We need a hand-aimed electronic total station for survey contractors: horizontal angle, vertical angle and slope distance, with angles good to 1 second. They own their fleets and run their own repair benches, and a crew stands idle while an instrument is in. Whatever wears or gets knocked should come out without taking the axes apart. Plan on 2,000 a year.

It goes on a normal survey tripod (5/8"-11 screw, ISO 12858-2), gets levelled and centred over a ground mark, and the head must lift out of its levelling base. Crews measure in both telescope positions, so the telescope has to swing right over and both sides need a touch screen and keys. Going round in the same direction all day must do no harm. I want at least 25x, focus from 1.5 m to infinity, 3 km to a prism and 800 m to a bare wall. A 5 N tap on the screen mustn't make a locked axis slip. Data goes out by RS-232 and USB. Power is a 7.4 V pack swapped in the field, 3 W average, 8 hours. It has to meet IP55 and survive a closed van at 70 °C. Weight is 6.5 kg at most with the battery, and the carrying handle must take a 130 N snatch. The case leaves room for 220 wide, 240 deep and 410 high, levelling base included.

On our side there's the usual instrument works: machining, grinding, paint, optical assembly and calibration. Outside we can call on foundries, moulders, stampers, sheet-metal and spring shops, extruders, forgers, platers, heat treaters, printed-part bureaus, glassmakers and board assemblers.

**Design reasoning**

**What one second means in metal**

One second is 4.85 µrad. On a code track of 36 mm radius that is 0.17 µm, which no turned seat can guarantee. A circle only 0.01 mm off centre gives one read head an error of 0.01/36 rad, or 57″. Each axis therefore gets an absolute glass circle read by four heads at 90°. Opposite heads cancel the eccentricity, and the second pair also removes the twice-per-turn error.

The everyday load is a finger. A 5 N tap at the far edge of a sloping screen, 60 mm off centre, twists the head with 5 × 0.83 × 0.060 = 0.25 N m. The rough load is the 130 N snatch on the handle.

**Everything that turns carries its own supply**

A cast fork, the yoke, holds the telescope between two standards. Battery, main board and both panels ride on it. With the battery in the fixed base, power would have to cross the vertical axis, and a cable there winds up when the crew keeps turning one way. Here no wire crosses it. The telescope does need power, so a four-way slip ring sits on one trunnion.

The telescope axis is 242 mm above the tripod head. The eyepiece sweeps a radius of about 86 mm and the floor plate lies 91 mm below the axis, so the telescope passes right over. The panels lean 34° from upright, for an operator who looks down at them.

**A vertical axis that leans the same way every time**

A hardened spindle, 20 mm across, turns in a hardened sleeve. Each spindle is ground to suit its sleeve with 0.005 mm of play. Over the 70.6 mm that guide it, that allows 0.005/70.6 rad, or 15″ of lean; half the length would allow 29″. Sixteen 4 mm balls under the spindle's shoulder carry the weight and set it upright. A dual-axis compensator with a range of 3′ reads what lean is left. Both pieces are 100Cr6, nickel-plated outside their ground faces.

Each circle is bonded with silicone in a 0.25 mm gap round a hub of 420 stainless steel. Warmed by 50 K, an aluminium hub would outgrow the 44 mm glass bore by about 44 × 14×10⁻⁶ × 50 = 0.03 mm; this steel expands almost as glass does.

**A telescope axis without a loose fit**

A closed bush with 0.02 mm of play, on lands 76.4 mm apart, would let the axis wander by 54″. Each bronze bush instead has a flute under its bore, which leaves two edges. The trunnion lies on them by its own weight and returns to the same place. A 30 N wave washer removes end float. The right bush has 0.2 mm of play in its seat, and two set screws shift it until the two axes are square.

**Locking without disturbing the aim**

Each axis has a collar on a 40 mm drum. A cam presses a bronze pad on the drum through a 140 N spring, so the force doesn't depend on the user's hand. Pad and collar both rub: 2 × 0.16 × 140 N × 0.020 m = 0.9 N m, against the 0.25 N m of a tap.

The fine screw pushes the collar's arm 56 mm from the axis. With 0.5 mm pitch one turn is 0.51°; an arm of half the length would double that and make pointing twitchy. A spring plunger opposes the screw with 16 to 37 N. The tap makes 0.25/0.056 = 4.5 N there, so contact never opens. Lever and knob share one centre line. Wound in, the knob ends its travel on a fixed pin, so it can't throw the clamp; wound out, it can only drag the lever toward its clamped stop.

**One objective for eye and rangefinder**

A separate 10 mm sending lens beside the 56 mm objective cell would need 66 mm, and the telescope body is 63.4 mm wide. So the laser shares the 45 mm aperture. A small opaque mirror behind the lens sends the beam out, and the echo returns round it. Its foot is 13.5 mm across and hides (13.5/45)² = 9 % of the aperture.

The telescope has a focal length of 287 mm and an eyepiece of 9.5 mm: 30x. The focus lens needs 10.8 mm of travel between infinity and 1 m and has 14. The optical block balances the focusing end. Block and focus tube lie on opposite sides of the axis, so aluminium for both instead of brass saves 0.26 kg and shifts the balance by less than 4 N mm; the wave washer alone brakes the axis with 30 N × 0.1 × 11 mm = 33 N mm.

Two 8 mm steppers turn the reference shutter and the echo's grey wedge. The shutter's blade weighs about 0.25 g at 10 mm, or 0.025 mN m, against 0.2 mN m rated.

**Levelling and lifting out**

Three screws on a 60 mm radius travel 5 mm either way. One alone tilts the head by 5/90 rad, or 3.2°. Slit conical nuts close on the threads to take up play. The ball feet stand in hardened grooves that point at the middle, so the head can't twist yet can tilt. A turning ring with keyhole slots draws three studs down and releases the head.

**Cast the frames, mould the skin**

A billet for the yoke would weigh 0.136 × 0.178 × 0.222 m × 2,700 = 14.5 kg, nearly all of it chips. At 2,000 a year a gravity die with four slides makes more sense. It asks for draft, walls of about 4 mm and 1 mm of stock on machined faces. Yoke, telescope body, fixed base and upper plate are A356. The thinner base plate and bottom cover are pressure die-cast in A380.

Covers, panels and handle are PC-ABS, with walls of 2 to 2.5 mm and mostly 1° of draft. The foot and tangent knobs, the clamp levers and the arch inside the handle that carries the lift are PA6-GF30. Most round metal pieces are turned, two kinds of small L-shaped bracket are sliced from extrusions, and gaskets are die-cut foam. Lenses, prisms, code discs, vials, compensator, slip ring, screens and battery are bought.

**Rain, dust and leads**

The side covers' gaskets are squeezed from 1.5 to 1 mm against hard stops. Foam rings close the turning joints of the telescope, and greased felt closes the vertical axis. The yoke's harnesses meet on the main board under the left cover. Leads to the panels and the battery cross the base clear of the glass circle.

**Order of assembly, and the repair bench**

The tribrach, fixed base and telescope are built separately. Spindle and lower heads go into the yoke, then the fixed base, then the telescope with trunnions and bushes from both sides. Slip ring, vertical circle, panels and covers follow.

On the bench, each fine drive pulls out as a cartridge once a cover is off and one set screw is loosened: the bottom cover for the vertical axis, the right one for the telescope. With the azimuth drive, the plunger opposite it and the rear panel off, the clamp's cam comes out through the drive's bore, and push rod, spring and pad through a notch in the yoke behind the panel. The plunger unscrews from the left; left in, it would push the arm up to 7.5 mm out of line with the notch. A bezel comes off with its screen and keypad after four screws. The focus ring comes off after three and bares the reticle's adjustment. The slip ring is under the right cover.

**Against the brief**

- 1″ angles: to be tested after calibration.
- Full swing, screen and keys on both sides: met. Endless turning: met with no data lead plugged in. The RS-232 and USB sockets turn with the head, so a lead to the ground winds up; if crews log by lead as they turn, RS-232 needs a slip ring on the vertical axis and a socket in the fixed base.
- Magnification: met, 30x. Focus: met by the optical layout, 1 m to infinity.
- 3 km and 800 m: to be tested.
- 5 N tap: met, 0.25 N m against 0.9, at a friction of 0.16.
- 8 hours: to be tested, since the margin is thin. At 3 W a new pack gives 7.4 × 3.4 / 3 = 8.4 h; an aged or cold one will fall short. So each instrument is to be sold with a second pack; if the buyer wants 8 hours from one, it needs cells of more capacity.
- 7.4 V and 3 W: the pack is met; the average draw is to be tested.
- RS-232 and 5/8"-11 thread: met. USB: met, by a USB-C socket on each panel board, behind a flap that keeps rain out only when it is shut.
- Levelling: met, with 3.2° of tilt from one foot screw and a plate vial of 30″ per 2 mm to bring the head within the compensator's 3′.
- Centring over a mark: met, by a laser plummet in the spindle's foot.
- Head lifts out: met.
- IP55 and 70 °C: to be tested. Common 18650 cells are rated for storage only to about 60 °C, so the pack has to be ordered with cells rated for 70.
- Case: met, about 198 wide with the azimuth knob wound out, 216 deep, and 365 high with the feet wound up.
- Handle, 130 N: met by calculation at room temperature, to be tested straight from a hot van. Its lining, 5 mm thick, as a simple 95 mm beam sees 130 × 95/4 over 96 mm³, about 32 MPa, against roughly 100 for damp PA6-GF30. At 3.5 mm it would see 65 MPa, and heat eats that margin.
- 6.5 kg: missed by 0.13. The estimate is 6.63 kg; steel axes and bronze bushes are the price of stability. The optical block, the focus tube and the drives' housings and barrels are aluminium, since brass would add 0.34 kg. Yoke and fixed base must shed the rest; their stiffness has to be worked out again.
- Repair without opening the axes: met for drives, clamp pads, panels, eyepiece, slip ring and battery; missed for the azimuth circle and for the azimuth clamp's drum and collar, which wear; all three need the fixed base off. Spindle and sleeve must also be replaced as a pair. Without the notch in the yoke the azimuth clamp pad would need the fixed base off too: between arm and wall lie 8 mm, and the push rod in front of the pad is 12 mm long. Circle, drum, collar, spindle and sleeve can't come off a closed axis, nor can the telescope's trunnions and bushes: will the buyer accept that?
- 2,000 a year: the processes suit it; not costed.

**Open points**

The model below doesn't have the first yet.

- Needed before release: a lighter yoke and fixed base.
- Also before release, outside the model: a pack with cells rated for 70 °C, the buyer's answer on circle, drum, collar, spindle, sleeve, trunnions and bushes, on logging by lead and on the second pack, and every test named above.

design.py (build123d, millimetres) builds the pieces and their assembly, and ends with product, the parts list, where each made piece names the folder of its shop programs. Its other words: bodies: what moves as one, the first standing still; joins: how the copies of a body hold; joints: a tree, each at 0 in the pose drawn; stops: copies that meet at the end of a range; couples: gears, screws, belts and cables; followers: pushed along until they touch; springs: their two ends; cables: drawn only; order: each copy with the way it comes from, and how far; show: about six seconds of the product at work; bends: pressed aside as the other moves; yearly: how many are made in a year; spec: the ratings, loads, sizes and flows of such a product; drives: what moves each axis; tools: tool points with their payload. Part 1 of 5:

FILE: design.py
"""Hand-aimed 1-second total station with two touch panels, on a three-screw tribrach."""

import functools
import math

from build123d import *


X, Y, Z = Vector(1, 0, 0), Vector(0, 1, 0), Vector(0, 0, 1)
SIDES = (1, -1)
CORNERS = ((1, 1), (-1, 1), (-1, -1), (1, -1))
CUT = Mode.SUBTRACT
PITCH = {2: 0.4, 2.5: 0.45, 3: 0.5, 4: 0.7, 5: 0.8, 6: 1}
CLEARANCE = {2: 2.4, 2.5: 2.9, 3: 3.4, 4: 4.5, 5: 5.5}
COUNTERBORE = {2: 4.5, 2.5: 5.3}  # for ISO 4762 heads
RUN, SLIP, PRESS = 0.03, 0.02, 0.04  # fits, on the shaft's diameter
LEAD_IN, LEAD_IN_ANGLE, EDGE_BREAK = 0.5, 60, 0.3
CAST_DRAFT, MOULD_DRAFT, SHUT_OFF_DRAFT, STOCK = 2, 1, 3, 1
WALL, BOARD, GATE_LAND = 2.2, 1.6, 0.45

TRIBRACH_TURN, ELEVATION = 4, 7

# Tribrach
FOOT_R, FOOT_ANGLES, FOOT_TRAVEL = 60, (90, 210, 330), 5
FOOT_M, FOOT_PITCH, FOOT_TOP = 8, 0.75, 42
BALL_D, BALL_Z, NECK_D, FORK_SLOT = 8, 7.3, 4.5, 5.3  # the ball lifts the spring plate's fork by 0.3
BALL_SEAT_D, BALL_SEAT_Z0, BALL_SEAT_Z1, GROOVE_ANGLE = 10, 1.5, 5, 120
BASE_T, BASE_FRONT, BASE_ARC, BASE_CORNER, BASE_WALL, BASE_STOCK = 10, 54, 141, 13, 3, 1.2
TRIPOD_D, TRIPOD_PITCH = 25.4 * 5 / 8, 25.4 / 11  # 5/8-11 UNC tripod thread, ISO 12858-2
TRIPOD_NUT_M, TRIPOD_NUT_D = 22, 26
SPRING_PLATE_D, SPRING_PLATE_T = 84, 0.8
FORK_OUTLINE, FORK_SCREW = ((30, 16), (45, 16), (66, 9)), (41.5, 11)
KNOB_D, KNOB_Z0, KNOB_Z1, KNOB_FLOOR, KNOB_SEAT = 35, 13, 24, 18, 10
NUT_COLLAR, NUT_D, NUT_TOP, FINE_PITCH = 20, 16, 50, 0.75
NUT_CONE, NUT_SLIT, HOLDER_BORE, ADJUSTING_M, ADJUSTING_TRAVEL = (13, 10.4), 1.5, 10, 17, 1.8
UPPER_R, UPPER_Z0, UPPER_Z1, LOBE_R, LOBE_FLARE = 52, 32, 53, 12, 21
SEAT_Z, DECK_Z, UNDER_R, PILOT_D = 46, 43, 47, 52
NOTCH_R, NOTCH_TOP = 10, 38.5
VIAL_AT, VIAL_D, VIAL_Z, VIAL_WEB, VIAL_SCREW_R = (37, -45), 20, 45, 4, 5.5
VIAL_SEAT_Z = VIAL_Z - 1.2  # the vial rests on an O-ring 16 x 1.5, against which its three screws set it
VIAL_SLOTS, SLOT_L, SLOT_H, SLOT_Z = (((27, -55), 253), ((53, -46), 315)), 17, 3, 37  # their corners have the cutter's radius
STUD_R, STUD_ANGLES, STUD_D, STUD_NECK, STUD_TIP_Z, STUD_THREAD = 35, (90, 210, 330), 10, 6, 37, 8
RING_D, RING_T, RING_SWING, RING_OVERRUN, LOCK_ANGLE, TAB_W, LUG_W, LUG_L = 86, 2, 12, 6, 24, 20, 8, 18
LOCK_Z = DECK_Z - RING_T - LUG_W / 2
KEEPER_D, KEEPER_T, KEEPER_R, PLUMB_HOLE = 57, 1.5, 20.5, 30

# Axis 1
FIXED_D, FIXED_TOP, FIXED_NECK, DRUM_SEAT = 84, 63, 50, 36
SLEEVE_D, SLEEVE_Z0, SLEEVE_FLANGE_Z, SLEEVE_TOP, SLEEVE_FLANGE, SLEEVE_SCREW_R = 32, 50.5, 55.5, 126, 54, 20.5
JOURNAL, THRUST_BALL, THRUST_R, THRUST_BALLS = 20, 4, 13, 16
SPINDLE_FLANGE, SPINDLE_PILOT, SPINDLE_SCREW_R, SPINDLE_Z0, PAD_Z = 56, 24, 22, 48, 136
RING_NUT_M, RING_NUT_D, RING_NUT_T = 16, 26, 6
SPINDLE_PLAY, AZIMUTH_Z = 0.005, 98  # each spindle is ground to suit its sleeve
PLUMMET_D, PLUMMET_L, PLUMMET_ROOM, PLUMMET_HOLDER_T, SPANNER_R = 8, 18, 10, 3.5, 10.5
SKIRT_D, SKIRT_Z, TRAY_T = 96, 54.5, 2.5
FELT_Z, FELT_T, FELT_W = 56, 2, 3

# Yoke
AXIS_Z, YOKE_X, YOKE_Y, YOKE_Z0, YOKE_TOP, TOP_Y = 242, 68, 42, 78, 300, 38
BULGE_R, GAP_X, GAP_DRAFT, FLOOR_Z, WEDGE_Y, BLEND_R = 57, 33, 0.6, 150, 89, 2.5
FLOOR_R, FACET_W, FACET_H, FACET_ANGLE = 4, 5, 4.5, 37
YOKE_WALL, SLOPE_WALL, TOP_WALL, CEILING_Z, CAVITY_X, DEEP_X, SHALLOW_X = 4, 4.5, 5.5, 143, 52, 38.5, 58
SEAT_X, BUSH_D, BUSH_FLANGE, BUSH_SCREW_R = 40, 40, 55, 23.5
SQUARING_FLANGE, SQUARING_SCREW_R, SQUARING_PLAY = 67, 30, 0.2
ADJUST_X, ADJUST_Z, ADJUST_L = 41.6, 221, 16
TILT_PAD_X, TILT_Z, TILT_SCREW_Y, TILT_FOOT, TILT_PLATE, JACK_Z = 42, 172, 13.5, 0.5, 3.5, 9.5
BRUSH_X, BRUSH_Z, BRUSH_SCREW_Y, BRUSH_RIB = 62, 283, 7.5, 5
HARNESS_Z, WINDOW_X, WINDOW_Z0, WINDOW_Z1, PAD_NOTCH = 122, 36, 104, 128, 6
TRAY_SCREW_X, TRAY_SCREW_Y = 61, 79
TRAY_SCREWS = [(sx * TRAY_SCREW_X, sy * TRAY_SCREW_Y) for sx, sy in CORNERS]
PLATE_VIAL_Y, PLATE_VIAL_X, PLATE_VIAL_D, PLATE_VIAL_L, VIAL_WINDOW_L, FLOOR_PLATE_T = -32, 26, 6, 42, 24, 0.8
TROUGH_Z, TROUGH_W, TROUGH_WALL = 145, 10, 5
DRAIN_D, DRAIN_X, DRAIN_Z = 3.5, 12, TROUGH_Z + 1.5  # two drains run from under the trough's floor to the slope, just over the front panel's back
DRAIN_SPOT_D, DRAIN_SPOT_Y = 5, -43  # the spot faces on which their drill starts
FLOOR_HOLES, FLOOR_HOLE_D = ((-3, 5), (-3, -15), (11, -5)), 13
SOCKET_AT = (-56, 98)
MAIN_Y, MAIN_Z0, MAIN_Z1, MAIN_SCREWS = 29, 110, 226, [(s * 24.5, z) for z in (115, 180) for s in SIDES]

# Circles and read heads
CIRCLE_D, CIRCLE_BORE, CIRCLE_T, CIRCLE_OFF = 80, 44, 3, 13
CIRCLE_SPIGOT = CIRCLE_BORE - 0.5  # each circle is centred in this gap and bonded with silicone; at 70 C its steel hub outgrows it by 0.002, under 1 MPa in the glass
HEAD_ANGLES, HEAD_R0, HEAD_R1, SPINE_R, HEAD_W, HEAD_FOOT, HEAD_H = (45, 135, 225, 315), 30, 50, 43, 16, 7, 20
HEAD_SCREW, HEAD_PIN_D, HEAD_PIN_L, HEAD_PIN_IN, TRACK_R, LAMP_R = (46.5, 0), 3, 26, 3.8, 36, 41.4
HEAD_PINS = [(HEAD_SCREW[0], s * 5) for s in SIDES]

# Clamp and tangent drives; their lengths are measured from the arm toward the knob
ARM_R, ARM_X, ARM_T, DRUM_D, COLLAR_D, FINE_SWING = 56, 50, 14, 40, 52, 3
ROD_D, PAD_L, CLAMP_SPRING_L = 9.5, 5, 14
CAM_D, CAM_LOBE, CAM_THROW, CAM_FLOOR, ARM_BACK, ARM_FACE = 10, 6.6, 1.5, -5.3, -9, 9
CAM_HEAD, CAM_PILOT, CAM_PILOT_END, TANG_Z0, TANG_Z1, TANG_T, FORK_W = 13, 3.6, -7, 11, 21, 3, 5.4
TANGENT_M, TANGENT_PITCH, TANGENT_TRAVEL, TANGENT_BODY, TANGENT_END = 6, 0.5, 3, 8, 5
CLAMP_D, NOSE_D, NOSE_Z, HOUSING_D, HOUSING_FLANGE = 12, 15, 15, 16, 24
BARREL_M, PLUNGER_D, PLUNGER_END, BARREL_Z, BARREL_FLOOR = 12, 8, -23, -14, -40
ELEVATION_DRIVE = dict(wall=YOKE_Y, lever=47, knob=72)
AZIMUTH_DRIVE = dict(wall=YOKE_X, lever=83, knob=108)
TANGENT_KNOB_D, TANGENT_KNOB_L, KNOB_GRIP = 34, 17, 7.5
LEVER_D, LEVER_T, LEVER_R, LEVER_W, LEVER_SWING, STOP_R = 26, 4.4, 23, 8, 130, 9
ELEVATION_LEVER, AZIMUTH_LEVER = 150, 50

# Covers, battery, handle
GASKET_T, GASKET_GAP, GASKET_W, COVER_Z0 = 1.5, 1, 3.5, 89
THIN_GASKET_T, THIN_GAP = 1, 0.7
COVER_H, COVER_TOP_H, CROWN_Z, COVER_LEAN, COVER_BULGE_H = 17.5, 8.5, 200, 7, 7.5
COVER_SCREWS = {s: [(way * 29, z) for z in (101, middle, 290) for way in SIDES] for s, middle in zip(SIDES, (201, 188))}  # the middle pair lies as near the bulge as the works allow
COVER_RIB_T, COVER_RIB_Y, COVER_RIB_ZS, COVER_STRUT_ZS = 1.3, 32, (230, 246, 262), (130, 160)
BATTERY_Z, BATTERY_W, BATTERY_L, BATTERY_H, BATTERY_BEVEL, WELL_FLOOR = 138.5, 48.4, 70.6, 23, 5, 1.2  # two 18650 cells lie side by side between the catches
WELL_PLAY, OVERTRAVEL, KEY_RIB_W, KEY_RIB_H, CONTACT_SEAL_W, CONTACT_SEAL_T = 0.25, 0.3, 2, 2.5, 3, 2
CONTACT_PITCH, CONTACT_W, CONTACT_L = 4, 14, 7
CATCH_W, CATCH_H, CATCH_T, CATCH_ROOT, CATCH_GAP, BARB = 12, 13, 1.5, 3.5, 3, 1.2
HANDLE_TOP, HANDLE_X, HANDLE_Y, GRIP_X, GRIP_Y, GRIP_Z = 360, 76, 28, 60, 12, 346
ARCH_KNEE, ARCH_LEAN = 324, 4.5
OPENING_X, LINING_T, THUMB_X, THUMB_D, HANDLE_FOOT_T, HANDLE_SCREW_Z = 52, 5, 46, 10, 4, 336
THUMB_INSERT_M, THUMB_INSERT_L = 8, 10

# Panels; their places are measured from the middle of the face
PANEL_Y, PANEL_Z, PANEL_SLOPE = 85, 119.5, 34
PANEL_W, PANEL_H, BEZEL_T, PANEL_T = 147, 85, 13, 18
PANEL_SCREWS = [(sx * 69, sy * 38) for sx, sy in CORNERS]
SHELL_SCREWS = [(s * 60, v) for s in SIDES for v in (28, -20)] + [(0, 28), (14, -20), (-14, -20)]  # the lower two pass the notch of the clamp pad
SEAL_X, SEAL_Y0, SEAL_Y1, STOP_RING_D, EAR_R = 63, -24, 32, 5.2, 4.3
BEZEL_GASKET_T, BEZEL_GASKET_GAP, BEZEL_GASKET_W, REBATE_W = 2, 1.25, 3, 1.3
SCREEN_X, WINDOW_W, WINDOW_H, SCREEN_W, SCREEN_H, SCREEN_T = -22.8, 75.5, 60, 81.5, 66, 4.2
KEY_X, KEY_Y, KEY_PITCH, KEY_D, OVAL_W, OVAL_H, KEY_PROUD = 29, 29, 9.5, 5.6, 7.4, 5.2, 1.2
ARROWS_AT, ARROWS_W, ARROWS_H, MICROPHONE_AT = (48, -22.8), 15.2, 9, (43.3, 24.2)
KEYPAD_X0, KEYPAD_X1, KEYPAD_Y, KEYPAD_BEAD, SWITCH_H = 23, 64.5, 35, 0.6, 2.3
PANEL_BOARD_X, PANEL_BOARD_Y, SCREEN_PAD_T, SCREEN_PAD_GAP = 70, 38, 1, 0.7
PANEL_BOARD_SCREWS = [(-67, 26), (-67, -26), (20.5, 26), (20.5, 0), (20.5, -26), (67, 26), (67, -26)]
PORT_Y, PORT_W, PORT_Z0, PORT_Z1, TETHER_AT, TETHER_D = 3, 31, -5.4, -15.8, (27, -10), 2.5

# Telescope; y runs from axis 2 toward the eyepiece
SCOPE_X, SCOPE_Y, SCOPE_Z, CHAMBER_X, CHAMBER_Y = 31.7, 62, 31, 27.5, 46
BULKHEAD_Y0, BULKHEAD_Y1, RIB_X, REAR_BORE = -15, -4, 20.5, 40
TRUNNION_FLANGE, TRUNNION_X0, TRUNNION_X1, TRUNNION_SCREW, TRUNNION_BORE = 39.5, 27.5, 31.3, 11.1, 8
TRUNNION_M, TRUNNION_TAP_L, TRUNNION_DRILL_L = 3, 5, 5.75  # the holes of their screws end flat, inside the ribs of the sealed body
TRUNNION_PLAY, LAND_W, FLUTE_D, FLUTE_OFF = 0.02, 3, 16, 2.9
FOAM_RING_T, FOAM_RING_GAP = 3, 2.1  # the foam rings of the turning joints are squeezed 30 %
SHOULDER_D, SHOULDER_X, HUB_X, NUT_X, DRUM_END = 23, TRUNNION_X1 + FOAM_RING_GAP, 43, 52, 59
WAVE_D, WAVE_BORE, WAVE_T, WAVE_H, WAVES, WASHER_T = 32, 26.5, 0.3, 1.5, 3, 0.5
HOOD_R, HOOD_CROWN, HOOD_TOP, HOOD_WALL, HOOD_SCREWS = 69, 1.5, 67.5, 2, [(sx * 26.5, sy * 50.5) for sx, sy in CORNERS]
TRUNNION_SEAL_D, GLAND, THIN_GLAND = 13.4, 1.2, 0.85
SIGHT_D, SIGHT_BORE, SIGHT_L, SIGHT_Z, SIGHT_FOOT_X, SIGHT_SCREWS = 8, 5, 28, 4.4, -10.5, [(-7, s * 10) for s in SIDES]
SIGHT_SEAT = Pos(0, 8, HOOD_TOP)
OBJECTIVE_Y, OBJECTIVE_D, APERTURE, CELL_D, CELL_SEAT = -72, 56, 45, 53, -61
LENS_D, LENS_Y0, LENS_Y1, RETAINER_M, CELL_END = 47, -66, -57, 49, -50
GUIDE_D, GUIDE_BORE, GUIDE_END, FOCUS_Y, FOCUS_TRAVEL, PRISM_Y0, PRISM_Y1 = 26, 22, 67.5, 10.5, 7, 48, 64
FOCUS_M, FOCUS_PITCH, FOCUS_TUBE_D, FOCUS_NECK = 34, 3, 39, 29.5
FOCUS_FLANGE, FLANGE_Y0, FLANGE_Y1, FLANGE_BORE, FLANGE_FLOOR = 47, 55.5, 62, 36, 57.5
FOCUS_SEAL_Y = FLANGE_Y0 - FOAM_RING_GAP
FOCUS_RING_D, FOCUS_RING_Y0, FOCUS_RING_Y1, RING_SCREW_R, RING_SCREW_Y = 52, 60.5, 75, 21, 64.5
MOUNT_D, MOUNT_END, MOUNT_SKIRT, MOUNT_SCREW_Y, MOUNT_SEAL_Y = 30, 78.5, 33, 63.3, 66
RETICLE_Y, EYEPIECE_M, EYEPIECE_D, EYEPIECE_END = 70, 16, 26, 84
DIOPTRE_D, DIOPTRE_Y0, DIOPTRE_STOP_Y, DIOPTRE_SEAL_Y, DIOPTRE_TRAVEL = 34, 72.1, 73.9, 77.1, 0.75
BLOCK_D, BLOCK_L, BLOCK_Z, BLOCK_MOUTH, BLOCK_BORE, BLOCK_SCREW_X = 47, 30, 19, 36, 25, 20.5  # the bore clears the objective's whole cone of light
SPLITTER_Y, SPLITTER_D, SPLITTER_T, LASER_Y, ECHO_Y, MIRROR_D, MIRROR_TUBE_D = -17.45, 28, 2, -38.5, -37, 11, 10
MODULE_D, MODULE_L, MOTOR_AT, MOTOR_L, HOLDER_GAP, HOLDER_H, PHOTODIODE_Z = 8, 9, (8, 6), 9, 4, 9, 3.2
HOLDER_X0, HOLDER_FOOT_X, HOLDER_X1, HOLDER_Y0, HOLDER_Y1, FERRULE_D, FERRULE_Z = -13.5, -6, 14, -6, 16, 1.5, 2.15
HOLDER_SCREWS = [(-10, 4), (-10, 12.5)]
WHEEL_R, WHEEL_HUB_R, WHEEL_Z, WHEEL_T, WHEEL_PIN_R, SHUTTER_SWING, ATTENUATOR_SWING = 13, 7.5, 0.4, 0.5, 12.4, 90, 150
SHIELD_T, SPACER_L, RANGE_BOARD_X, RANGE_BOARD_Y = 0.5, 5, 21, 53
SPACERS = [(sx * 17, sy * 49.5) for sx, sy in CORNERS]

# Cables, and the sockets on the boards (JST SH, 1 mm pitch; the battery's are JST PH, 2 mm)
CABLE_D, LEAD_D, FLEX_T, CABLE_BEND, SOCKET_H, SOCKET_MOUTH, LOOP_H, PH_PITCH = 1.8, 1.2, 0.3, 3.3, 4.3, 1.5, 12.5, 2
MAIN_LEADS = {"serial": (9, 116.5), "front panel": (0, 116.5), "azimuth heads": (-9, 116.5), "battery": (9, 124), "slip ring": (0, 124), "rear panel": (-9, 124), "plummet": (0, 131.5),
              "compensator": (-6, 151.5), "elevation heads": (6.5, 197.5)}  # where each lead comes through the main board
MAIN_SOCKETS = {"serial": (21.5, 124), "front panel": (7, 140), "azimuth heads": (-21.5, 124), "battery": (21.5, 135), "slip ring": (-8, 140), "rear panel": (-21.5, 132), "plummet": (3.5, 147.5),
                "compensator": (-20, 151.5), "elevation heads": (20, 199)}
MAIN_NOTCH_W, MAIN_NOTCH_TOP, PLUG_HOLE_D, BOSS_NOTCH_D = 26, 134, 7, 11
INNER_X, OUTER_X, INNER_Y, OUTER_Y, RISER_X, CLIP_X, CROSS_Z = 45.5, 49, -46, -49.5, 64.5, 20, MAIN_LEADS["battery"][1]
HEAD_SOCKET_R, HEAD_BOARD_Y, PANEL_SOCKET, FLEX_SOCKET, CHANNEL_X = 36, 10, (0, 10), (SCREEN_X, -29), 22.6
RANGE_SOCKET, MODULE_SOCKET, MOTOR_SOCKET = (10.5, 1), (-2, -22), (13, -19)


def tan(degrees):
    return math.tan(math.radians(degrees))


def polar(r, degrees, z=0):
    return Vector(r * math.cos(math.radians(degrees)), r * math.sin(math.radians(degrees)), z)


def facing(at, way):
    """The place of a round part at that point, with its Z along way."""
    return Plane(origin=at, z_dir=way).location


def rod(at, way, d, length, draft=0, mode=Mode.ADD):
    """A boss or a cored hole, d across at its foot, that narrows by its draft."""
    plane = Plane(origin=at, z_dir=way)
    add(Solid.make_cone(d / 2, d / 2 - length * tan(draft), length, plane) if draft else Solid.make_cylinder(d / 2, length, plane), mode=mode)


def block(x0, x1, y0, y1, z0, z1, mode=Mode.ADD):
    add(Solid.make_box(abs(x1 - x0), abs(y1 - y0), abs(z1 - z0), Plane((min(x0, x1), min(y0, y1), min(z0, z1)))), mode=mode)


def rounded(x0, x1, y0, y1, r=0):
    """A rectangle between these sides, with corner radius r."""
    with BuildSketch() as sketch:
        with Locations(((x0 + x1) / 2, (y0 + y1) / 2)):
            RectangleRounded(abs(x1 - x0), abs(y1 - y0), r) if r else Rectangle(abs(x1 - x0), abs(y1 - y0))
    return sketch.sketch


def pad(sketch, plane, height, draft=0, mode=Mode.ADD):
    """The sketch laid on a plane and extruded, narrowing by its draft; a negative height goes down."""
    neutral = Plane(plane.origin, z_dir=plane.z_dir * height)
    prisms = [extrude(face, abs(height), dir=neutral.z_dir, mode=Mode.PRIVATE).solid() for face in (plane * sketch).faces()]
    add([p.draft([f for f in p.faces() if abs(f.normal_at().dot(plane.z_dir)) < 0.5], neutral, draft) if draft else p for p in prisms], mode=mode)


def level(z):
    return Plane.XY.offset(z)


def half_section(outer, bore=(), edge=0.3):
    """Half the section of a turned piece from rows (diameter, from, to) that rise along Z; two diameters make a cone. Outer corners get a chamfer."""
    def run(rows):
        return [Vector(d / 2, 0, z) for ds, *zs in rows for d, z in zip(ds if isinstance(ds, tuple) else (ds, ds), zs)]
    points = run(outer) + run(bore or [(0, outer[0][1], outer[-1][2])])[::-1]
    points = [p for p, q in zip(points, points[1:] + points[:1]) if (p - q).length > 1e-6]
    outline = []
    for a, b, c in zip(points[-1:] + points, points, points[1:] + points[:1]):
        u, v = (b - a).normalized(), (c - b).normalized()
        deep_in_bore = (u.Z < -0.99 or v.Z < -0.99) and outer[0][1] < b.Z < outer[-1][2]
        square = u.X * v.Z - u.Z * v.X > 0.99 and b.X > 0 and not deep_in_bore and min((b - a).length, (c - b).length) > 2.2 * edge > 0
        outline += [b - u * edge, b + v * edge] if square else [b]
    return Face(Wire.make_polygon(outline))


def drilled(at, way, d, depth, **more):
    return dict(at=tuple(Vector(at)), along=tuple(Vector(way)), d=d, depth=depth, **more)


def tapped(at, way, m, length, spare=3, pitch=None):
    """A tapped hole, drilled some pitches deeper than its thread."""
    step = pitch or PITCH[m]
    return drilled(at, way, m - step, length + spare * step, tap=m, tap_depth=length, pitch=step)


def drill(holes):
    """Cuts holes, each with its thread or countersink and the drill's point."""
    tools = []
    for h in holes:
        d, top, sink = h.get("ream", h["d"]), h.get("tap_depth", 0), h.get("countersink")
        rows = [(h["tap"], 0, top)] if top else [((sink, d), 0, top := (sink - d) / 2)] if sink else []
        rows += [(d, top, h["depth"]), ((d, 0), h["depth"], h["depth"] + d / 2 / tan(59))]
        tools.append(facing(h["at"], h["along"]) * Solid.revolve(half_section(rows, edge=0), 360, Axis.Z))
    add(tools, mode=CUT)


def lead_in(at, way, d):
    """Cuts the chamfer at the mouth of a bore that goes in along way."""
    add(Solid.make_cone(d / 2 + LEAD_IN, d / 2, LEAD_IN / tan(LEAD_IN_ANGLE / 2), Plane(origin=at, z_dir=way)), mode=CUT)


def grooved(d, z0, z1, at, floor, width=1.4):
    """The rows of a round length with a groove in it."""
    return [(d, z0, at - width / 2), (floor, at - width / 2, at + width / 2), (d, at + width / 2, z1)]


def ribs(radius, d, z0, z1, angles):
    """Round grip ribs on a drafted knob that is widest at z0."""
    lean = abs(z1 - z0) * tan(MOULD_DRAFT)
    add([Solid.make_cone(d / 2, d / 2 - lean, abs(z1 - z0), Plane(polar(radius, a, z0), z_dir=Z * (z1 - z0))) for a in angles])


# Frames of the links and units
TRIBRACH = Rot(0, 0, TRIBRACH_TURN)
FEET = [TRIBRACH * Rot(0, 0, a) * Pos(FOOT_R, 0, 0) for a in FOOT_ANGLES]
LOCK = TRIBRACH * Rot(0, 0, LOCK_ANGLE)
SCOPE = Pos(0, 0, AXIS_Z) * Rot(-ELEVATION, 0, 0)
SIGHT_LINE = SCOPE * Rot(-90, 0, 0)
HALVES = [SCOPE, SCOPE * Rot(0, 180, 0)]
HOODS = [SCOPE, SCOPE * Rot(180, 0, 0)]
JOURNALS = [Pos(0, 0, AXIS_Z) * Rot(0, s * 90, 0) for s in SIDES]
TRUNNIONS = [SCOPE * Rot(0, s * 90, 0) for s in SIDES]
HEADS = [face * Rot(0, 0, a) for face in (Pos(0, 0, PAD_Z) * Rot(180, 0, 0), JOURNALS[1] * Pos(0, 0, SEAT_X)) for a in HEAD_ANGLES]
ARMS = [Plane((0, 0, AZIMUTH_Z), x_dir=Y, z_dir=-Z).location, Plane((ARM_X, 0, AXIS_Z), x_dir=-Z, z_dir=-X).location]
DRIVES = [arm * Pos(ARM_R, 0, 0) * Rot(-90, 0, 0) for arm in ARMS]
LEVERS = [place * Pos(0, 0, drive["lever"]) * Rot(0, 0, a) for place, drive, a in zip(DRIVES, (AZIMUTH_DRIVE, ELEVATION_DRIVE), (AZIMUTH_LEVER, ELEVATION_LEVER))]
PANELS = [Rot(0, 0, a) * Pos(0, -PANEL_Y, PANEL_Z) * Rot(90 - PANEL_SLOPE, 0, 0) for a in (0, 180)]
COVERS = [Rot(0, 0, a) * Plane.YZ.offset(YOKE_X + GASKET_GAP).location for a in (0, 180)]
MAIN = Rot(0, 0, 180) * Plane.YZ.offset(YOKE_X).location


def point(place, x=0, y=0, z=0):
    return (place * Pos(x, y, z)).position


def heading(place, x=0, y=0, z=1):
    return point(place, x, y, z) - place.position


# ---------------------------------------------------------------- tribrach

FORK_SCREWS = [Vector(FORK_SCREW[0], s * FORK_SCREW[1]).rotate(Axis.Z, a) for a in FOOT_ANGLES for s in SIDES]
BASE_HOLES = [tapped(p + Z * BASE_T, -Z, 3, 6) for p in FORK_SCREWS]


def base_outline(inset=0):
    with BuildSketch() as sketch:
        for k, a in enumerate(FOOT_ANGLES):
            with Locations(polar(BASE_ARC - BASE_FRONT, a)):
                Circle(BASE_ARC - inset, mode=Mode.INTERSECT if k else Mode.ADD)
        fillet(sketch.vertices(), BASE_CORNER - inset)
    return sketch.sketch


def base_plate_casting():
    with BuildSketch() as pockets:
        add(base_outline(BASE_WALL + 0.3))
        Circle(TRIPOD_NUT_M / 2 + 4, mode=CUT)
        with PolarLocations(FOOT_R + 6, 3, FOOT_ANGLES[0]):
            SlotCenterToCenter(12, BALL_SEAT_D + 5, mode=CUT)
        with PolarLocations(FOOT_R / 2 + 2, 6, FOOT_ANGLES[0]):
            Rectangle(FOOT_R - 10, BASE_WALL, mode=CUT)
        fillet(pockets.vertices(), 1.5)
        with Locations(*FORK_SCREWS):
            Circle(3, mode=CUT)
    with BuildPart() as plate:
        pad(base_outline(), level(-BASE_STOCK), BASE_T + BASE_STOCK, CAST_DRAFT)
        chamfer(plate.faces().sort_by(Axis.Z)[-1].edges(), 0.8)
        pad(pockets.sketch, level(-BASE_STOCK), BASE_T + BASE_STOCK - BASE_WALL, 3, CUT)
        rod((0, 0, -BASE_STOCK), Z, TRIPOD_NUT_M - 2, BASE_T + BASE_STOCK, 3, CUT)
        for a in FOOT_ANGLES:
            rod(polar(FOOT_R, a, BALL_SEAT_Z0), Z, BALL_SEAT_D, BASE_T - BALL_SEAT_Z0, -3, CUT)
            rod(polar(FOOT_R + 8.5, a, -BASE_STOCK), Z, 3, BASE_T - BASE_WALL, 3, CUT)
    return plate.part


def make_base_plate():
    with BuildPart() as plate:
        add(base_plate_casting())
        split(bisect_by=Plane.XY)
        rod((0, 0, 0), Z, TRIPOD_NUT_M, BASE_T, mode=CUT)
        drill(BASE_HOLES)
    return plate.part


GROOVE_Z = BALL_Z - BALL_D / 2 / math.sin(math.radians(GROOVE_ANGLE / 2))


def ball_seat_blank():
    return round_part([(BALL_SEAT_D - 0.1, BALL_SEAT_Z0, BALL_SEAT_Z1)], edge=0.3)


def make_ball_seat():
    """The three grooves point at the middle: the balls have no play round it, and spread along them when the head is tilted."""
    with BuildPart() as seat:
        add(ball_seat_blank())
        with BuildSketch(Plane.YZ):
            Polygon((0, GROOVE_Z), *[(s * (BALL_Z - GROOVE_Z) * tan(GROOVE_ANGLE / 2), BALL_Z) for s in SIDES], align=None)
        extrude(amount=BALL_SEAT_D, both=True, mode=CUT)
    return seat.part


SPRING_TOP = BASE_T + SPRING_PLATE_T
TRIPOD_NUT_HOLES = [drilled((s * 10.5, 0, SPRING_TOP + 2.5), -Z, 2.5, 1.5) for s in SIDES]


def make_tripod_nut():
    with BuildPart() as nut:
        revolve(half_section([(TRIPOD_NUT_M, 0.5, BASE_T - 1), (TRIPOD_NUT_M - 1.5, BASE_T - 1, SPRING_TOP), (TRIPOD_NUT_D, SPRING_TOP, SPRING_TOP + 2.5)],
                             [(TRIPOD_D, 0.5, SPRING_TOP + 2.5)]), Axis.Z)
        drill(TRIPOD_NUT_HOLES)
    return nut.part


def make_spring_plate():
    with BuildPart() as plate:
        with BuildSketch() as sketch:
            Circle(SPRING_PLATE_D / 2)
            with PolarLocations(0, 3, FOOT_ANGLES[0]):
                Polygon(*[(x, s * y) for s in (-1, 1) for x, y in FORK_OUTLINE[::-s]], align=None)
            fillet(sketch.vertices(), 2)
            with PolarLocations(FOOT_R + 5, 3, FOOT_ANGLES[0]):
                SlotCenterToCenter(10, FORK_SLOT, mode=CUT)
            Circle(TRIPOD_NUT_M / 2 + 0.2, mode=CUT)
            with Locations(*FORK_SCREWS):
                Circle(CLEARANCE[3] / 2, mode=CUT)
        extrude(amount=SPRING_PLATE_T)
    return plate.part


FOOT_STOP_HOLE = tapped((0, 0, FOOT_TOP), -Z, 4, 7)


def make_foot_screw():
    with BuildPart() as screw:
        revolve(half_section([(NECK_D, BALL_Z, KNOB_Z0), (KNOB_SEAT + 2 * PRESS, KNOB_Z0, KNOB_FLOOR), (FOOT_M - 1.2, KNOB_FLOOR, KNOB_FLOOR + 2), (FOOT_M, KNOB_FLOOR + 2, FOOT_TOP)]), Axis.Z)
        with Locations((0, 0, BALL_Z)):
            Sphere(BALL_D / 2)
        block(-BALL_D, BALL_D, -BALL_D, BALL_D, 0, BALL_Z - BALL_D / 2 + 0.3, CUT)
        drill([FOOT_STOP_HOLE])
    return screw.part


def make_foot_knob():
    core, recess, floor = KNOB_D - 1.8, NUT_COLLAR + 1, KNOB_FLOOR - WALL
    with BuildPart() as knob:
        rod((0, 0, KNOB_Z0), Z, core, KNOB_Z1 - KNOB_Z0, MOULD_DRAFT)
        chamfer(knob.faces().sort_by(Axis.Z)[-1].edges(), 1.2)
        ribs(core / 2 - 0.2, 2, KNOB_Z0, KNOB_Z1 - 1.5, [30 * k + 6 * j for k in range(12) for j in (-1, 0, 1)])
        rod((0, 0, KNOB_Z1), -Z, recess + 0.3, KNOB_Z1 - KNOB_FLOOR, MOULD_DRAFT, CUT)
        revolve(Face(Wire.make_polygon([(r, 0, z) for r, z in ((KNOB_SEAT / 2 + 2, KNOB_Z0), (core / 2 - 2, KNOB_Z0), (core / 2 - 2.2, KNOB_Z1 - WALL), (recess / 2 + 2, KNOB_Z1 - WALL),
                                                                 (recess / 2 + 1.8, floor), (KNOB_SEAT / 2 + 2.1, floor))])), Axis.Z, mode=CUT)
        rod((0, 0, KNOB_Z0), Z, KNOB_SEAT, KNOB_FLOOR - KNOB_Z0, mode=CUT)
    return knob.part


ADJUSTING_Z0, FOOT_THREAD_TOP, COLLAR_Z = KNOB_FLOOR + FOOT_TRAVEL, FOOT_TOP - FOOT_TRAVEL, UPPER_Z0 - 1
FOOT_NUT_Z0, ADJUSTING_Z1 = ADJUSTING_Z0 + 1, COLLAR_Z - ADJUSTING_TRAVEL
NUT_TAPER = (NUT_CONE[0] - NUT_CONE[1]) / (FOOT_THREAD_TOP - FOOT_NUT_Z0)
HOLDER_THREAD, ADJUSTING_THREAD = (FOOT_NUT_Z0 + ADJUSTING_TRAVEL, COLLAR_Z - 1.3), (ADJUSTING_Z1, FOOT_NUT_Z0 + 1.3)


def make_foot_nut():
    """A slit cone: the adjusting ring pushes it up its holder until the thread has no play. The ring's travel closes it by 0.36; a new 6H/6g pair has 0.25 at most."""
    with BuildPart() as nut:
        revolve(half_section([(NUT_CONE, FOOT_NUT_Z0, FOOT_THREAD_TOP)], [(FOOT_M, FOOT_NUT_Z0, FOOT_THREAD_TOP)], 0), Axis.Z)
        block(0, NUT_D, -NUT_SLIT / 2, NUT_SLIT / 2, FOOT_NUT_Z0, FOOT_THREAD_TOP, CUT)
    return nut.part


def make_nut_holder():
    (start, end), cone_end = HOLDER_THREAD, FOOT_NUT_Z0 + (NUT_CONE[0] - HOLDER_BORE) / NUT_TAPER
    with BuildPart() as holder:
        revolve(half_section([(ADJUSTING_M, start, end), (ADJUSTING_M - 1.2, end, COLLAR_Z), (NUT_COLLAR, COLLAR_Z, UPPER_Z0), (NUT_D + PRESS, UPPER_Z0, NUT_TOP)],
                             [((NUT_CONE[0], HOLDER_BORE), FOOT_NUT_Z0, cone_end), (HOLDER_BORE, cone_end, NUT_TOP)]), Axis.Z)
        split(bisect_by=level(start))
    return holder.part


def make_adjusting_ring():
    top, end = ADJUSTING_THREAD
    with BuildPart() as ring:
        revolve(half_section([(NUT_COLLAR, ADJUSTING_Z0, top)], [(FOOT_M + 1, ADJUSTING_Z0, FOOT_NUT_Z0), (ADJUSTING_M + 0.3, FOOT_NUT_Z0, end), (ADJUSTING_M, end, top)]), Axis.Z)
    return ring.part


def make_foot_cap():
    with BuildPart() as cap:
        rod((0, 0, 0), Z, NUT_D + 2, 1.2, 20)
        rod((0, 0, 0), -Z, NUT_D + 0.5, 2.6)
        rod((0, 0, -2.6), Z, NUT_D - 2.4, 2.6, MOULD_DRAFT, CUT)
    return cap.part


VIAL_SCREWS = [Vector(*VIAL_AT) + polar(VIAL_SCREW_R, a) for a in (30, 150, 270)]
KEEPER_Z = DECK_Z - RING_T - 0.2
KEEPER_SCREWS = [polar(KEEPER_R, a + 60) for a in STUD_ANGLES]
UPPER_HOLES = ([drilled(polar(STUD_R, a, DECK_Z), Z, STUD_D + 0.3, SEAT_Z - DECK_Z + 0.5) for a in STUD_ANGLES]
               + [tapped(p + Z * KEEPER_Z, Z, 3, SEAT_Z - KEEPER_Z + 1) for p in KEEPER_SCREWS]
               + [drilled(p + Z * (VIAL_Z - VIAL_WEB), Z, CLEARANCE[2], VIAL_WEB + 0.5) for p in VIAL_SCREWS])


def upper_outline():
    """A disc with three flared lobes; the lobe on the right runs on round the circular vial."""
    def touch(p, centre, side):
        reach = p - centre
        return centre + reach.normalized().rotate(Axis.Z, side * math.degrees(math.acos(LOBE_R / reach.length))) * LOBE_R
    vial, right = Vector(*VIAL_AT), polar(FOOT_R, FOOT_ANGLES[2])
    with BuildSketch() as sketch:
        Circle(UPPER_R)
        for centre, before, after in [(polar(FOOT_R, a), a - LOBE_FLARE, a + LOBE_FLARE) for a in FOOT_ANGLES] + [(vial, 285, FOOT_ANGLES[2])]:
            a, b = polar(UPPER_R - 0.5, before), polar(UPPER_R - 0.5, after)
            Polygon((0, 0), a, touch(a, centre, 1), *([touch(b, centre, -1), b] if centre is not vial else [vial + (out := (right - vial).normalized().rotate(Axis.Z, -90) * LOBE_R), right + out, right]), align=None)
            with Locations(centre):
                Circle(LOBE_R)
        fillet([v for v in sketch.vertices() if abs(Vector(v).length - UPPER_R) < 0.01], 3)
    return sketch.sketch


def upper_plate_slots():
    """The two slots under the circular vial and the slot of the lock screw."""
    slots = [(Plane(Vector(*at, SLOT_Z) + polar(3, a), x_dir=polar(1, a + 90), z_dir=polar(-1, a)), SLOT_L, SLOT_H + 0.4, 10) for at, a in VIAL_SLOTS]
    a = LOCK_ANGLE + (RING_SWING - RING_OVERRUN) / 2
    return slots + [(Plane(polar(UPPER_R + 3, a, LOCK_Z), x_dir=polar(1, a + 90), z_dir=polar(-1, a)), 21, 5, 10)]


def upper_notch():
    return Solid.make_cylinder(NOTCH_R, 12, Plane((0, 4 - UNDER_R, NOTCH_TOP - NOTCH_R), z_dir=-Y))


def upper_plate_casting():
    height = UPPER_Z1 - UPPER_Z0
    with BuildPart() as plate:
        pad(upper_outline(), level(UPPER_Z0), height, 1.5)
        chamfer(plate.faces().sort_by(Axis.Z)[-1].edges(), 1)
        rod((0, 0, UPPER_Z0), Z, 2 * (UNDER_R - STOCK) + 1, DECK_Z - STOCK - UPPER_Z0, CAST_DRAFT, CUT)
        rod((0, 0, DECK_Z), -Z, PILOT_D + 2 * STOCK, DECK_Z - KEEPER_Z + STOCK, CAST_DRAFT)
        rod((0, 0, UPPER_Z1), -Z, FIXED_D - 2 * STOCK, UPPER_Z1 - SEAT_Z - STOCK, CAST_DRAFT, CUT)
        rod((0, 0, UPPER_Z1), -Z, PLUMB_HOLE + 1, height, CAST_DRAFT, CUT)
        for a in FOOT_ANGLES:
            rod(polar(FOOT_R, a, UPPER_Z1), -Z, NUT_D - 2 * STOCK, height, CAST_DRAFT, CUT)
        rod((*VIAL_AT, UPPER_Z1), -Z, VIAL_D - 4, UPPER_Z1 - VIAL_Z - STOCK, CAST_DRAFT, CUT)
        rod((*VIAL_AT, UPPER_Z0), Z, VIAL_D - 3, VIAL_Z - VIAL_WEB - UPPER_Z0, CAST_DRAFT, CUT)
        add(upper_notch(), mode=CUT)
    return plate.part


def make_upper_plate():
    with BuildPart() as plate:
        add(upper_plate_casting())
        rod((0, 0, SEAT_Z), Z, FIXED_D + 0.1, UPPER_Z1 - SEAT_Z, mode=CUT)
        rod((*VIAL_AT, VIAL_SEAT_Z), Z, VIAL_D, UPPER_Z1 - VIAL_SEAT_Z, mode=CUT)
        revolve(half_section([(2 * UNDER_R + 1, UPPER_Z0, DECK_Z)], [(0, UPPER_Z0, KEEPER_Z), (PILOT_D - 0.3, KEEPER_Z, DECK_Z)], 0), Axis.Z, mode=CUT)
        for a in FOOT_ANGLES:
            rod(polar(FOOT_R, a, UPPER_Z0), Z, NUT_D, UPPER_Z1 - UPPER_Z0, mode=CUT)
            lead_in(polar(FOOT_R, a, UPPER_Z0), Z, NUT_D)
        lead_in((0, 0, UPPER_Z1), -Z, FIXED_D + 0.1)
        for plane, length, height, depth in upper_plate_slots():
            pad(rounded(-length / 2, length / 2, -height / 2, height / 2, 1.5), plane, depth, mode=CUT)
        drill(UPPER_HOLES)
    return plate.part


TAB_X, LUG_END = [math.sqrt((UNDER_R + 0.45) ** 2 - (w / 2) ** 2) for w in (TAB_W, LUG_L)]
LUG_X = LUG_END - LUG_W / 2
LUG_SCREWS = [(LUG_X - 1, s * 5) for s in SIDES]
RING_HOLES = [drilled((*p, 0), -Z, CLEARANCE[3], RING_T + 0.5, countersink=6.8) for p in LUG_SCREWS]
LUG_HOLES = [tapped((LUG_END, 0, LOCK_Z - DECK_Z), -X, 4, LUG_W + 1.5), *[tapped((*p, -RING_T), -Z, 3, LUG_W + 1) for p in LUG_SCREWS]]


def keyhole(angle):
    """A stud's head passes the wide end; as the ring turns, the flank wedges on the stud's cone and draws it down."""
    ends = (polar(STUD_R, angle - RING_SWING), STUD_D / 2 + 0.4), (polar(STUD_R, angle + RING_OVERRUN), STUD_NECK / 2 + 0.2)
    way = ends[1][0] - ends[0][0]
    flank = math.degrees(math.acos((ends[0][1] - ends[1][1]) / way.length))
    with BuildSketch() as sketch:
        Polygon(*[centre + way.normalized().rotate(Axis.Z, s * flank) * r for s in (-1, 1) for centre, r in ends[::-s]], align=None)
        for centre, r in ends:
            with Locations(centre):
                Circle(r)
    return sketch.sketch


def lock_ring_outline():
    with BuildSketch() as sketch:
        Circle(RING_D / 2)
        add(rounded(0, TAB_X, -TAB_W / 2, TAB_W / 2))
        Circle(PILOT_D / 2, mode=CUT)
        add([keyhole(a - LOCK_ANGLE) for a in STUD_ANGLES], mode=CUT)
    return sketch.sketch


def make_lock_ring():
    with BuildPart() as ring:
        pad(lock_ring_outline(), level(-RING_T), RING_T)
        drill(RING_HOLES)
    return ring.part


def make_lock_lug():
    with BuildPart() as lug:
        block(LUG_END - LUG_W, LUG_END, -LUG_L / 2, LUG_L / 2, -RING_T - LUG_W, -RING_T)
        drill(LUG_HOLES)
    return lug.part


def make_ring_keeper():
    with BuildPart() as keeper:
        with BuildSketch():
            Circle(KEEPER_D / 2)
            Circle(PLUMB_HOLE / 2, mode=CUT)
            with Locations(*KEEPER_SCREWS):
                Circle(CLEARANCE[3] / 2, mode=CUT)
        extrude(amount=KEEPER_T)
    return keeper.part


# ---------------------------------------------------------------- axis 1

ARM_Z0, ARM_Z1 = AZIMUTH_Z - ARM_T / 2, AZIMUTH_Z + ARM_T / 2 + 0.1
SLEEVE_SCREWS = [polar(SLEEVE_SCREW_R, a + 60) for a in STUD_ANGLES]
FIXED_HOLES = [tapped(polar(STUD_R, a, SEAT_Z), Z, 6, STUD_THREAD + 3.5, 2) for a in STUD_ANGLES] + [tapped(p + Z * SLEEVE_FLANGE_Z, Z, 4, 8.5) for p in SLEEVE_SCREWS]


STUD_SLOT = 1.5


def make_stud():
    grip = 2 * keyhole(0).wire().distance_to(polar(STUD_R, 0))
    head, neck = [DECK_Z - RING_T + (grip - d) / 2 for d in (STUD_D, STUD_NECK)]
    with BuildPart() as stud:
        revolve(half_section([((STUD_D - 3, STUD_D), STUD_TIP_Z, STUD_TIP_Z + 1.5), (STUD_D, STUD_TIP_Z + 1.5, head), ((STUD_D, STUD_NECK), head, neck), (STUD_NECK, neck, DECK_Z + 0.2),
                              (STUD_D, DECK_Z + 0.2, SEAT_Z), (4.6, SEAT_Z, SEAT_Z + 2), (6, SEAT_Z + 2, SEAT_Z + 2 + STUD_THREAD)]), Axis.Z)
        block(-STUD_D, STUD_D, -STUD_SLOT / 2, STUD_SLOT / 2, STUD_TIP_Z, STUD_TIP_Z + STUD_SLOT, CUT)
    return stud.part


def make_azimuth_drum():
    with BuildPart() as drum:
        revolve(half_section([(DRUM_D - 2 * RUN, ARM_Z0, ARM_Z1)], [(DRUM_SEAT, ARM_Z0, ARM_Z1)]), Axis.Z)
    return drum.part


def make_fixed_base():
    with BuildPart() as base:
        revolve(half_section([*grooved(FIXED_D, SEAT_Z, FIXED_TOP, FELT_Z + FELT_T / 2, FIXED_D - 4, FELT_T),
                              ((FIXED_NECK + 4, FIXED_NECK - 4), FIXED_TOP, ARM_Z0), (DRUM_SEAT - SLIP, ARM_Z0, ARM_Z1)],
                             [(SLEEVE_FLANGE + 2, SEAT_Z, SLEEVE_FLANGE_Z), (SLEEVE_D, SLEEVE_FLANGE_Z, FIXED_TOP + 7), (SLEEVE_D + 1, FIXED_TOP + 7, ARM_Z1)], 0.4), Axis.Z)
        drill(FIXED_HOLES)
    return base.part


def make_skirt_felt():
    """Greased; it wipes the skirt of the bottom cover and shuts the circle's chamber."""
    with BuildPart() as felt:
        revolve(half_section([(FIXED_D - 4 + 2 * FELT_W, 0, FELT_T)], [(FIXED_D - 4, 0, FELT_T)], 0), Axis.Z)
    return felt.part


SLEEVE_HOLES = [drilled(p + Z * SLEEVE_Z0, Z, CLEARANCE[4], SLEEVE_FLANGE_Z - SLEEVE_Z0 + 0.5) for p in SLEEVE_SCREWS]
SPINDLE_NUT_Z = SPINDLE_Z0 + RING_NUT_T + 0.5


def make_sleeve():
    with BuildPart() as sleeve:
        revolve(half_section([(SLEEVE_FLANGE, SLEEVE_Z0, SLEEVE_FLANGE_Z), (SLEEVE_D - SLIP, SLEEVE_FLANGE_Z, SLEEVE_TOP)],
                             [(RING_NUT_D + 1, SLEEVE_Z0, SPINDLE_NUT_Z + 0.1), (JOURNAL, SPINDLE_NUT_Z + 0.1, SLEEVE_TOP)], 0.5), Axis.Z)
        drill(SLEEVE_HOLES)
    return sleeve.part


RACE_Z = SLEEVE_TOP + THRUST_BALL
SPINDLE_SCREWS = [polar(SPINDLE_SCREW_R, a) for a in HEAD_ANGLES]
SPINDLE_HOLES = [drilled(p + Z * PAD_Z, -Z, CLEARANCE[4], PAD_Z - RACE_Z + 0.5) for p in SPINDLE_SCREWS]

def make_spindle():
    with BuildPart() as spindle:
        revolve(half_section([(RING_NUT_M, SPINDLE_Z0, SPINDLE_NUT_Z - 1.6), (RING_NUT_M - 1.5, SPINDLE_NUT_Z - 1.6, SPINDLE_NUT_Z), (JOURNAL - SPINDLE_PLAY, SPINDLE_NUT_Z, RACE_Z),
                              (SPINDLE_FLANGE, RACE_Z, PAD_Z), (SPINDLE_PILOT - SLIP, PAD_Z, PAD_Z + 2)],
                             [(PLUMMET_ROOM, SPINDLE_Z0, SPINDLE_Z0 + PLUMMET_L), (8, SPINDLE_Z0 + PLUMMET_L, PAD_Z + 2)], 0.4), Axis.Z)
        drill(SPINDLE_HOLES)
    return spindle.part


CAGE_T = THRUST_BALL - 1
THRUST_PLACES = [polar(THRUST_R, 360 * k / THRUST_BALLS) for k in range(THRUST_BALLS)]
CAGE_HOLES = [drilled(p + Z * CAGE_T, -Z, THRUST_BALL + 0.1, CAGE_T + 0.5) for p in THRUST_PLACES]


def make_ball_cage():
    with BuildPart() as cage:
        revolve(half_section([(SLEEVE_D + 1, 0, CAGE_T)], [(JOURNAL + 0.2, 0, CAGE_T)], 0.2), Axis.Z)
        drill(CAGE_HOLES)
    return cage.part


PLUMMET_SCREWS = [polar(SPANNER_R, a) for a in (90, 210, 330)]
RING_NUT_HOLES = ([drilled((s * SPANNER_R, 0, RING_NUT_T), -Z, 2.5, RING_NUT_T + 0.5) for s in SIDES]
                  + [tapped(p + Z * RING_NUT_T, -Z, 2, RING_NUT_T + 1) for p in PLUMMET_SCREWS])


def make_ring_nut():
    with BuildPart() as nut:
        revolve(half_section([(RING_NUT_D, 0, RING_NUT_T)], [(RING_NUT_M, 0, RING_NUT_T)]), Axis.Z)
        drill(RING_NUT_HOLES)
    return nut.part


PLUMMET_HOLDER_HOLES = [drilled(p + Z * PLUMMET_HOLDER_T, -Z, CLEARANCE[2], PLUMMET_HOLDER_T + 0.5) for p in PLUMMET_SCREWS]


def make_plummet_holder():
    """Three screws tilt it against an O-ring, by a degree either way, until the spot stands still as the alidade turns."""
    with BuildPart() as holder:
        revolve(half_section([(RING_NUT_D, 0, PLUMMET_HOLDER_T)], [(PLUMMET_D, 0, PLUMMET_HOLDER_T)]), Axis.Z)
        drill(PLUMMET_HOLDER_HOLES)
    return holder.part


CIRCLE_Z = PAD_Z - CIRCLE_OFF - CIRCLE_T
HUB_D, HUB_FLANGE, HUB_SCREW_Z = 46, 52, 111
HUB_HOLES = [tapped(polar(HUB_D / 2, a, HUB_SCREW_Z), polar(-1, a), 4, (HUB_D - SLEEVE_D) / 2 + 1.5) for a in (0, 120)]


def make_azimuth_hub():
    with BuildPart() as hub:
        revolve(half_section([(HUB_D, ARM_Z1, CIRCLE_Z - 3), (HUB_FLANGE, CIRCLE_Z - 3, CIRCLE_Z), (CIRCLE_SPIGOT, CIRCLE_Z, CIRCLE_Z + CIRCLE_T + 0.5)],
                             [(SLEEVE_D, ARM_Z1, CIRCLE_Z + CIRCLE_T + 0.5)]), Axis.Z)
        drill(HUB_HOLES)
    return hub.part


HEAD_HOLES = [drilled((*HEAD_SCREW, HEAD_H), -Z, CLEARANCE[2], HEAD_H + 0.5), *[drilled((*p, HEAD_H), -Z, HEAD_PIN_D - 0.1, HEAD_H + 1, ream=HEAD_PIN_D - SLIP) for p in HEAD_PINS]]


def head_seats(heads):
    """The holes in the yoke for the two pins and the screw of each read head."""
    return [hole for head in heads for hole in (tapped(point(head, *HEAD_SCREW), -heading(head), 2, 4, 1.5), *[drilled(point(head, *p), -heading(head), HEAD_PIN_D + 0.1, HEAD_PIN_IN + 0.1) for p in HEAD_PINS])]


def step_section(x0, x1, x2, low, high):
    """An L: low from x0 to x1, high from x1 to x2, with a radius in its corner."""
    with BuildSketch(Plane.XZ) as sketch:
        Polygon((x0, 0), (x2, 0), (x2, high), (x1, high), (x1, low), (x0, low), align=None)
        fillet(sketch.vertices(), 0.5)
    return sketch.sketch


def make_head_bracket():
    with BuildPart() as bracket:
        extrude(step_section(HEAD_R0, SPINE_R, HEAD_R1, HEAD_FOOT, HEAD_H), HEAD_W / 2, both=True)
        drill(HEAD_HOLES)
    return bracket.part


def circuit_board(outline, holes, d):
    with BuildPart() as board:
        with BuildSketch():
            add(outline)
            with Locations(*holes):
                Circle(d / 2, mode=CUT)
        extrude(amount=BOARD)
    return board.part


def make_head_board():
    with BuildSketch() as outline:
        add(rounded(HEAD_R0 - 2, HEAD_R1, -HEAD_BOARD_Y, HEAD_BOARD_Y, 1))
        with Locations(*HEAD_PINS):
            Circle(HEAD_PIN_D / 2 + 0.05, mode=CUT)
    return circuit_board(outline.sketch, [HEAD_SCREW], 2.2)


# ---------------------------------------------------------------- clamp and tangent drives

ARM_END, ROD_START = ARM_R + ARM_T / 2 + 1, DRUM_D / 2 + PAD_L + CLAMP_SPRING_L
ROD_END = ARM_R - CAM_THROW - CAM_LOBE / 2


def arm_outline():
    with BuildSketch() as sketch:
        Circle(COLLAR_D / 2)
        add(rounded(0, ARM_END, ARM_BACK, ARM_FACE, 2))
        fillet([v for v in sketch.vertices() if abs(Vector(v).length - COLLAR_D / 2) < 0.01 and v.X > 0], 8)
    return sketch.sketch


ARM_HOLES = [drilled((ARM_END, 0, 0), -X, ROD_D - 0.2, ARM_END - DRUM_D / 2 + 3, ream=ROD_D)]


def make_clamp_arm():
    with BuildPart() as arm:
        pad(arm_outline(), level(-ARM_T / 2), ARM_T)
        Cylinder(DRUM_D / 2, ARM_T, mode=CUT)
        for s in SIDES:
            lead_in((0, 0, s * ARM_T / 2), Z * -s, DRUM_D)
        rod((ARM_R, ARM_FACE, 0), -Y, CAM_D, ARM_FACE - CAM_FLOOR, mode=CUT)
        rod((ARM_R, ARM_FACE, 0), -Y, CAM_PILOT, ARM_FACE - CAM_PILOT_END + 0.2, mode=CUT)
        drill(ARM_HOLES)
    return arm.part


def make_clamp_pad():
    with BuildPart() as shoe:
        revolve(half_section([(ROD_D - 2 * RUN, 0, PAD_L)]), Axis.Z)
    return shoe.part


def make_push_rod():
    with BuildPart() as pin:
        revolve(half_section([(ROD_D - 2 * RUN, 0, ROD_END - ROD_START)]), Axis.Z)
    return pin.part


LOBE_END = ROD_D / 2 + 0.3


def make_clamp_cam():
    with BuildPart() as cam:
        revolve(half_section([(CAM_D - 2 * RUN, LOBE_END, ARM_FACE), (CAM_HEAD, ARM_FACE, TANG_Z1)], edge=0), Axis.Z)
        rod((-CAM_THROW, 0, -LOBE_END), Z, CAM_LOBE, 2 * LOBE_END)
        rod((0, 0, CAM_PILOT_END), Z, CAM_PILOT - 2 * RUN, -LOBE_END - CAM_PILOT_END)
        for s in SIDES:
            block(-CAM_HEAD, CAM_HEAD, s * TANG_T / 2, s * CAM_HEAD, TANG_Z0, TANG_Z1, CUT)
    return cam.part


HOUSING_IN, NUT_L, STOP_PIN_L, HOUSING_SEAL_IN, SLEEVE_SEAL_W, SCREW_SEAL_IN = 12, 10, 10, 3, 2, 2.5
FORK_END = TANG_Z1 + TANGENT_TRAVEL + 1
SEAL_BORE, FORK_BORE, SEAL_LEAD_IN = TANGENT_BODY + 0.2, 9, 1.5


def stop_end(drive):
    """The stop pin stands through the lever up to here, so that the knob ends its travel on the fixed housing and can't throw the clamp."""
    return drive["knob"] - TANGENT_KNOB_L - TANGENT_TRAVEL


def sleeve_end(drive):
    return drive["lever"] + LEVER_T


def stop_pin_hole(drive):
    return drilled((STOP_R, 0, drive["lever"] - 0.1), -Z, 1.9, drive["lever"] - 0.1 - stop_end(drive) + STOP_PIN_L, ream=2 - SLIP)
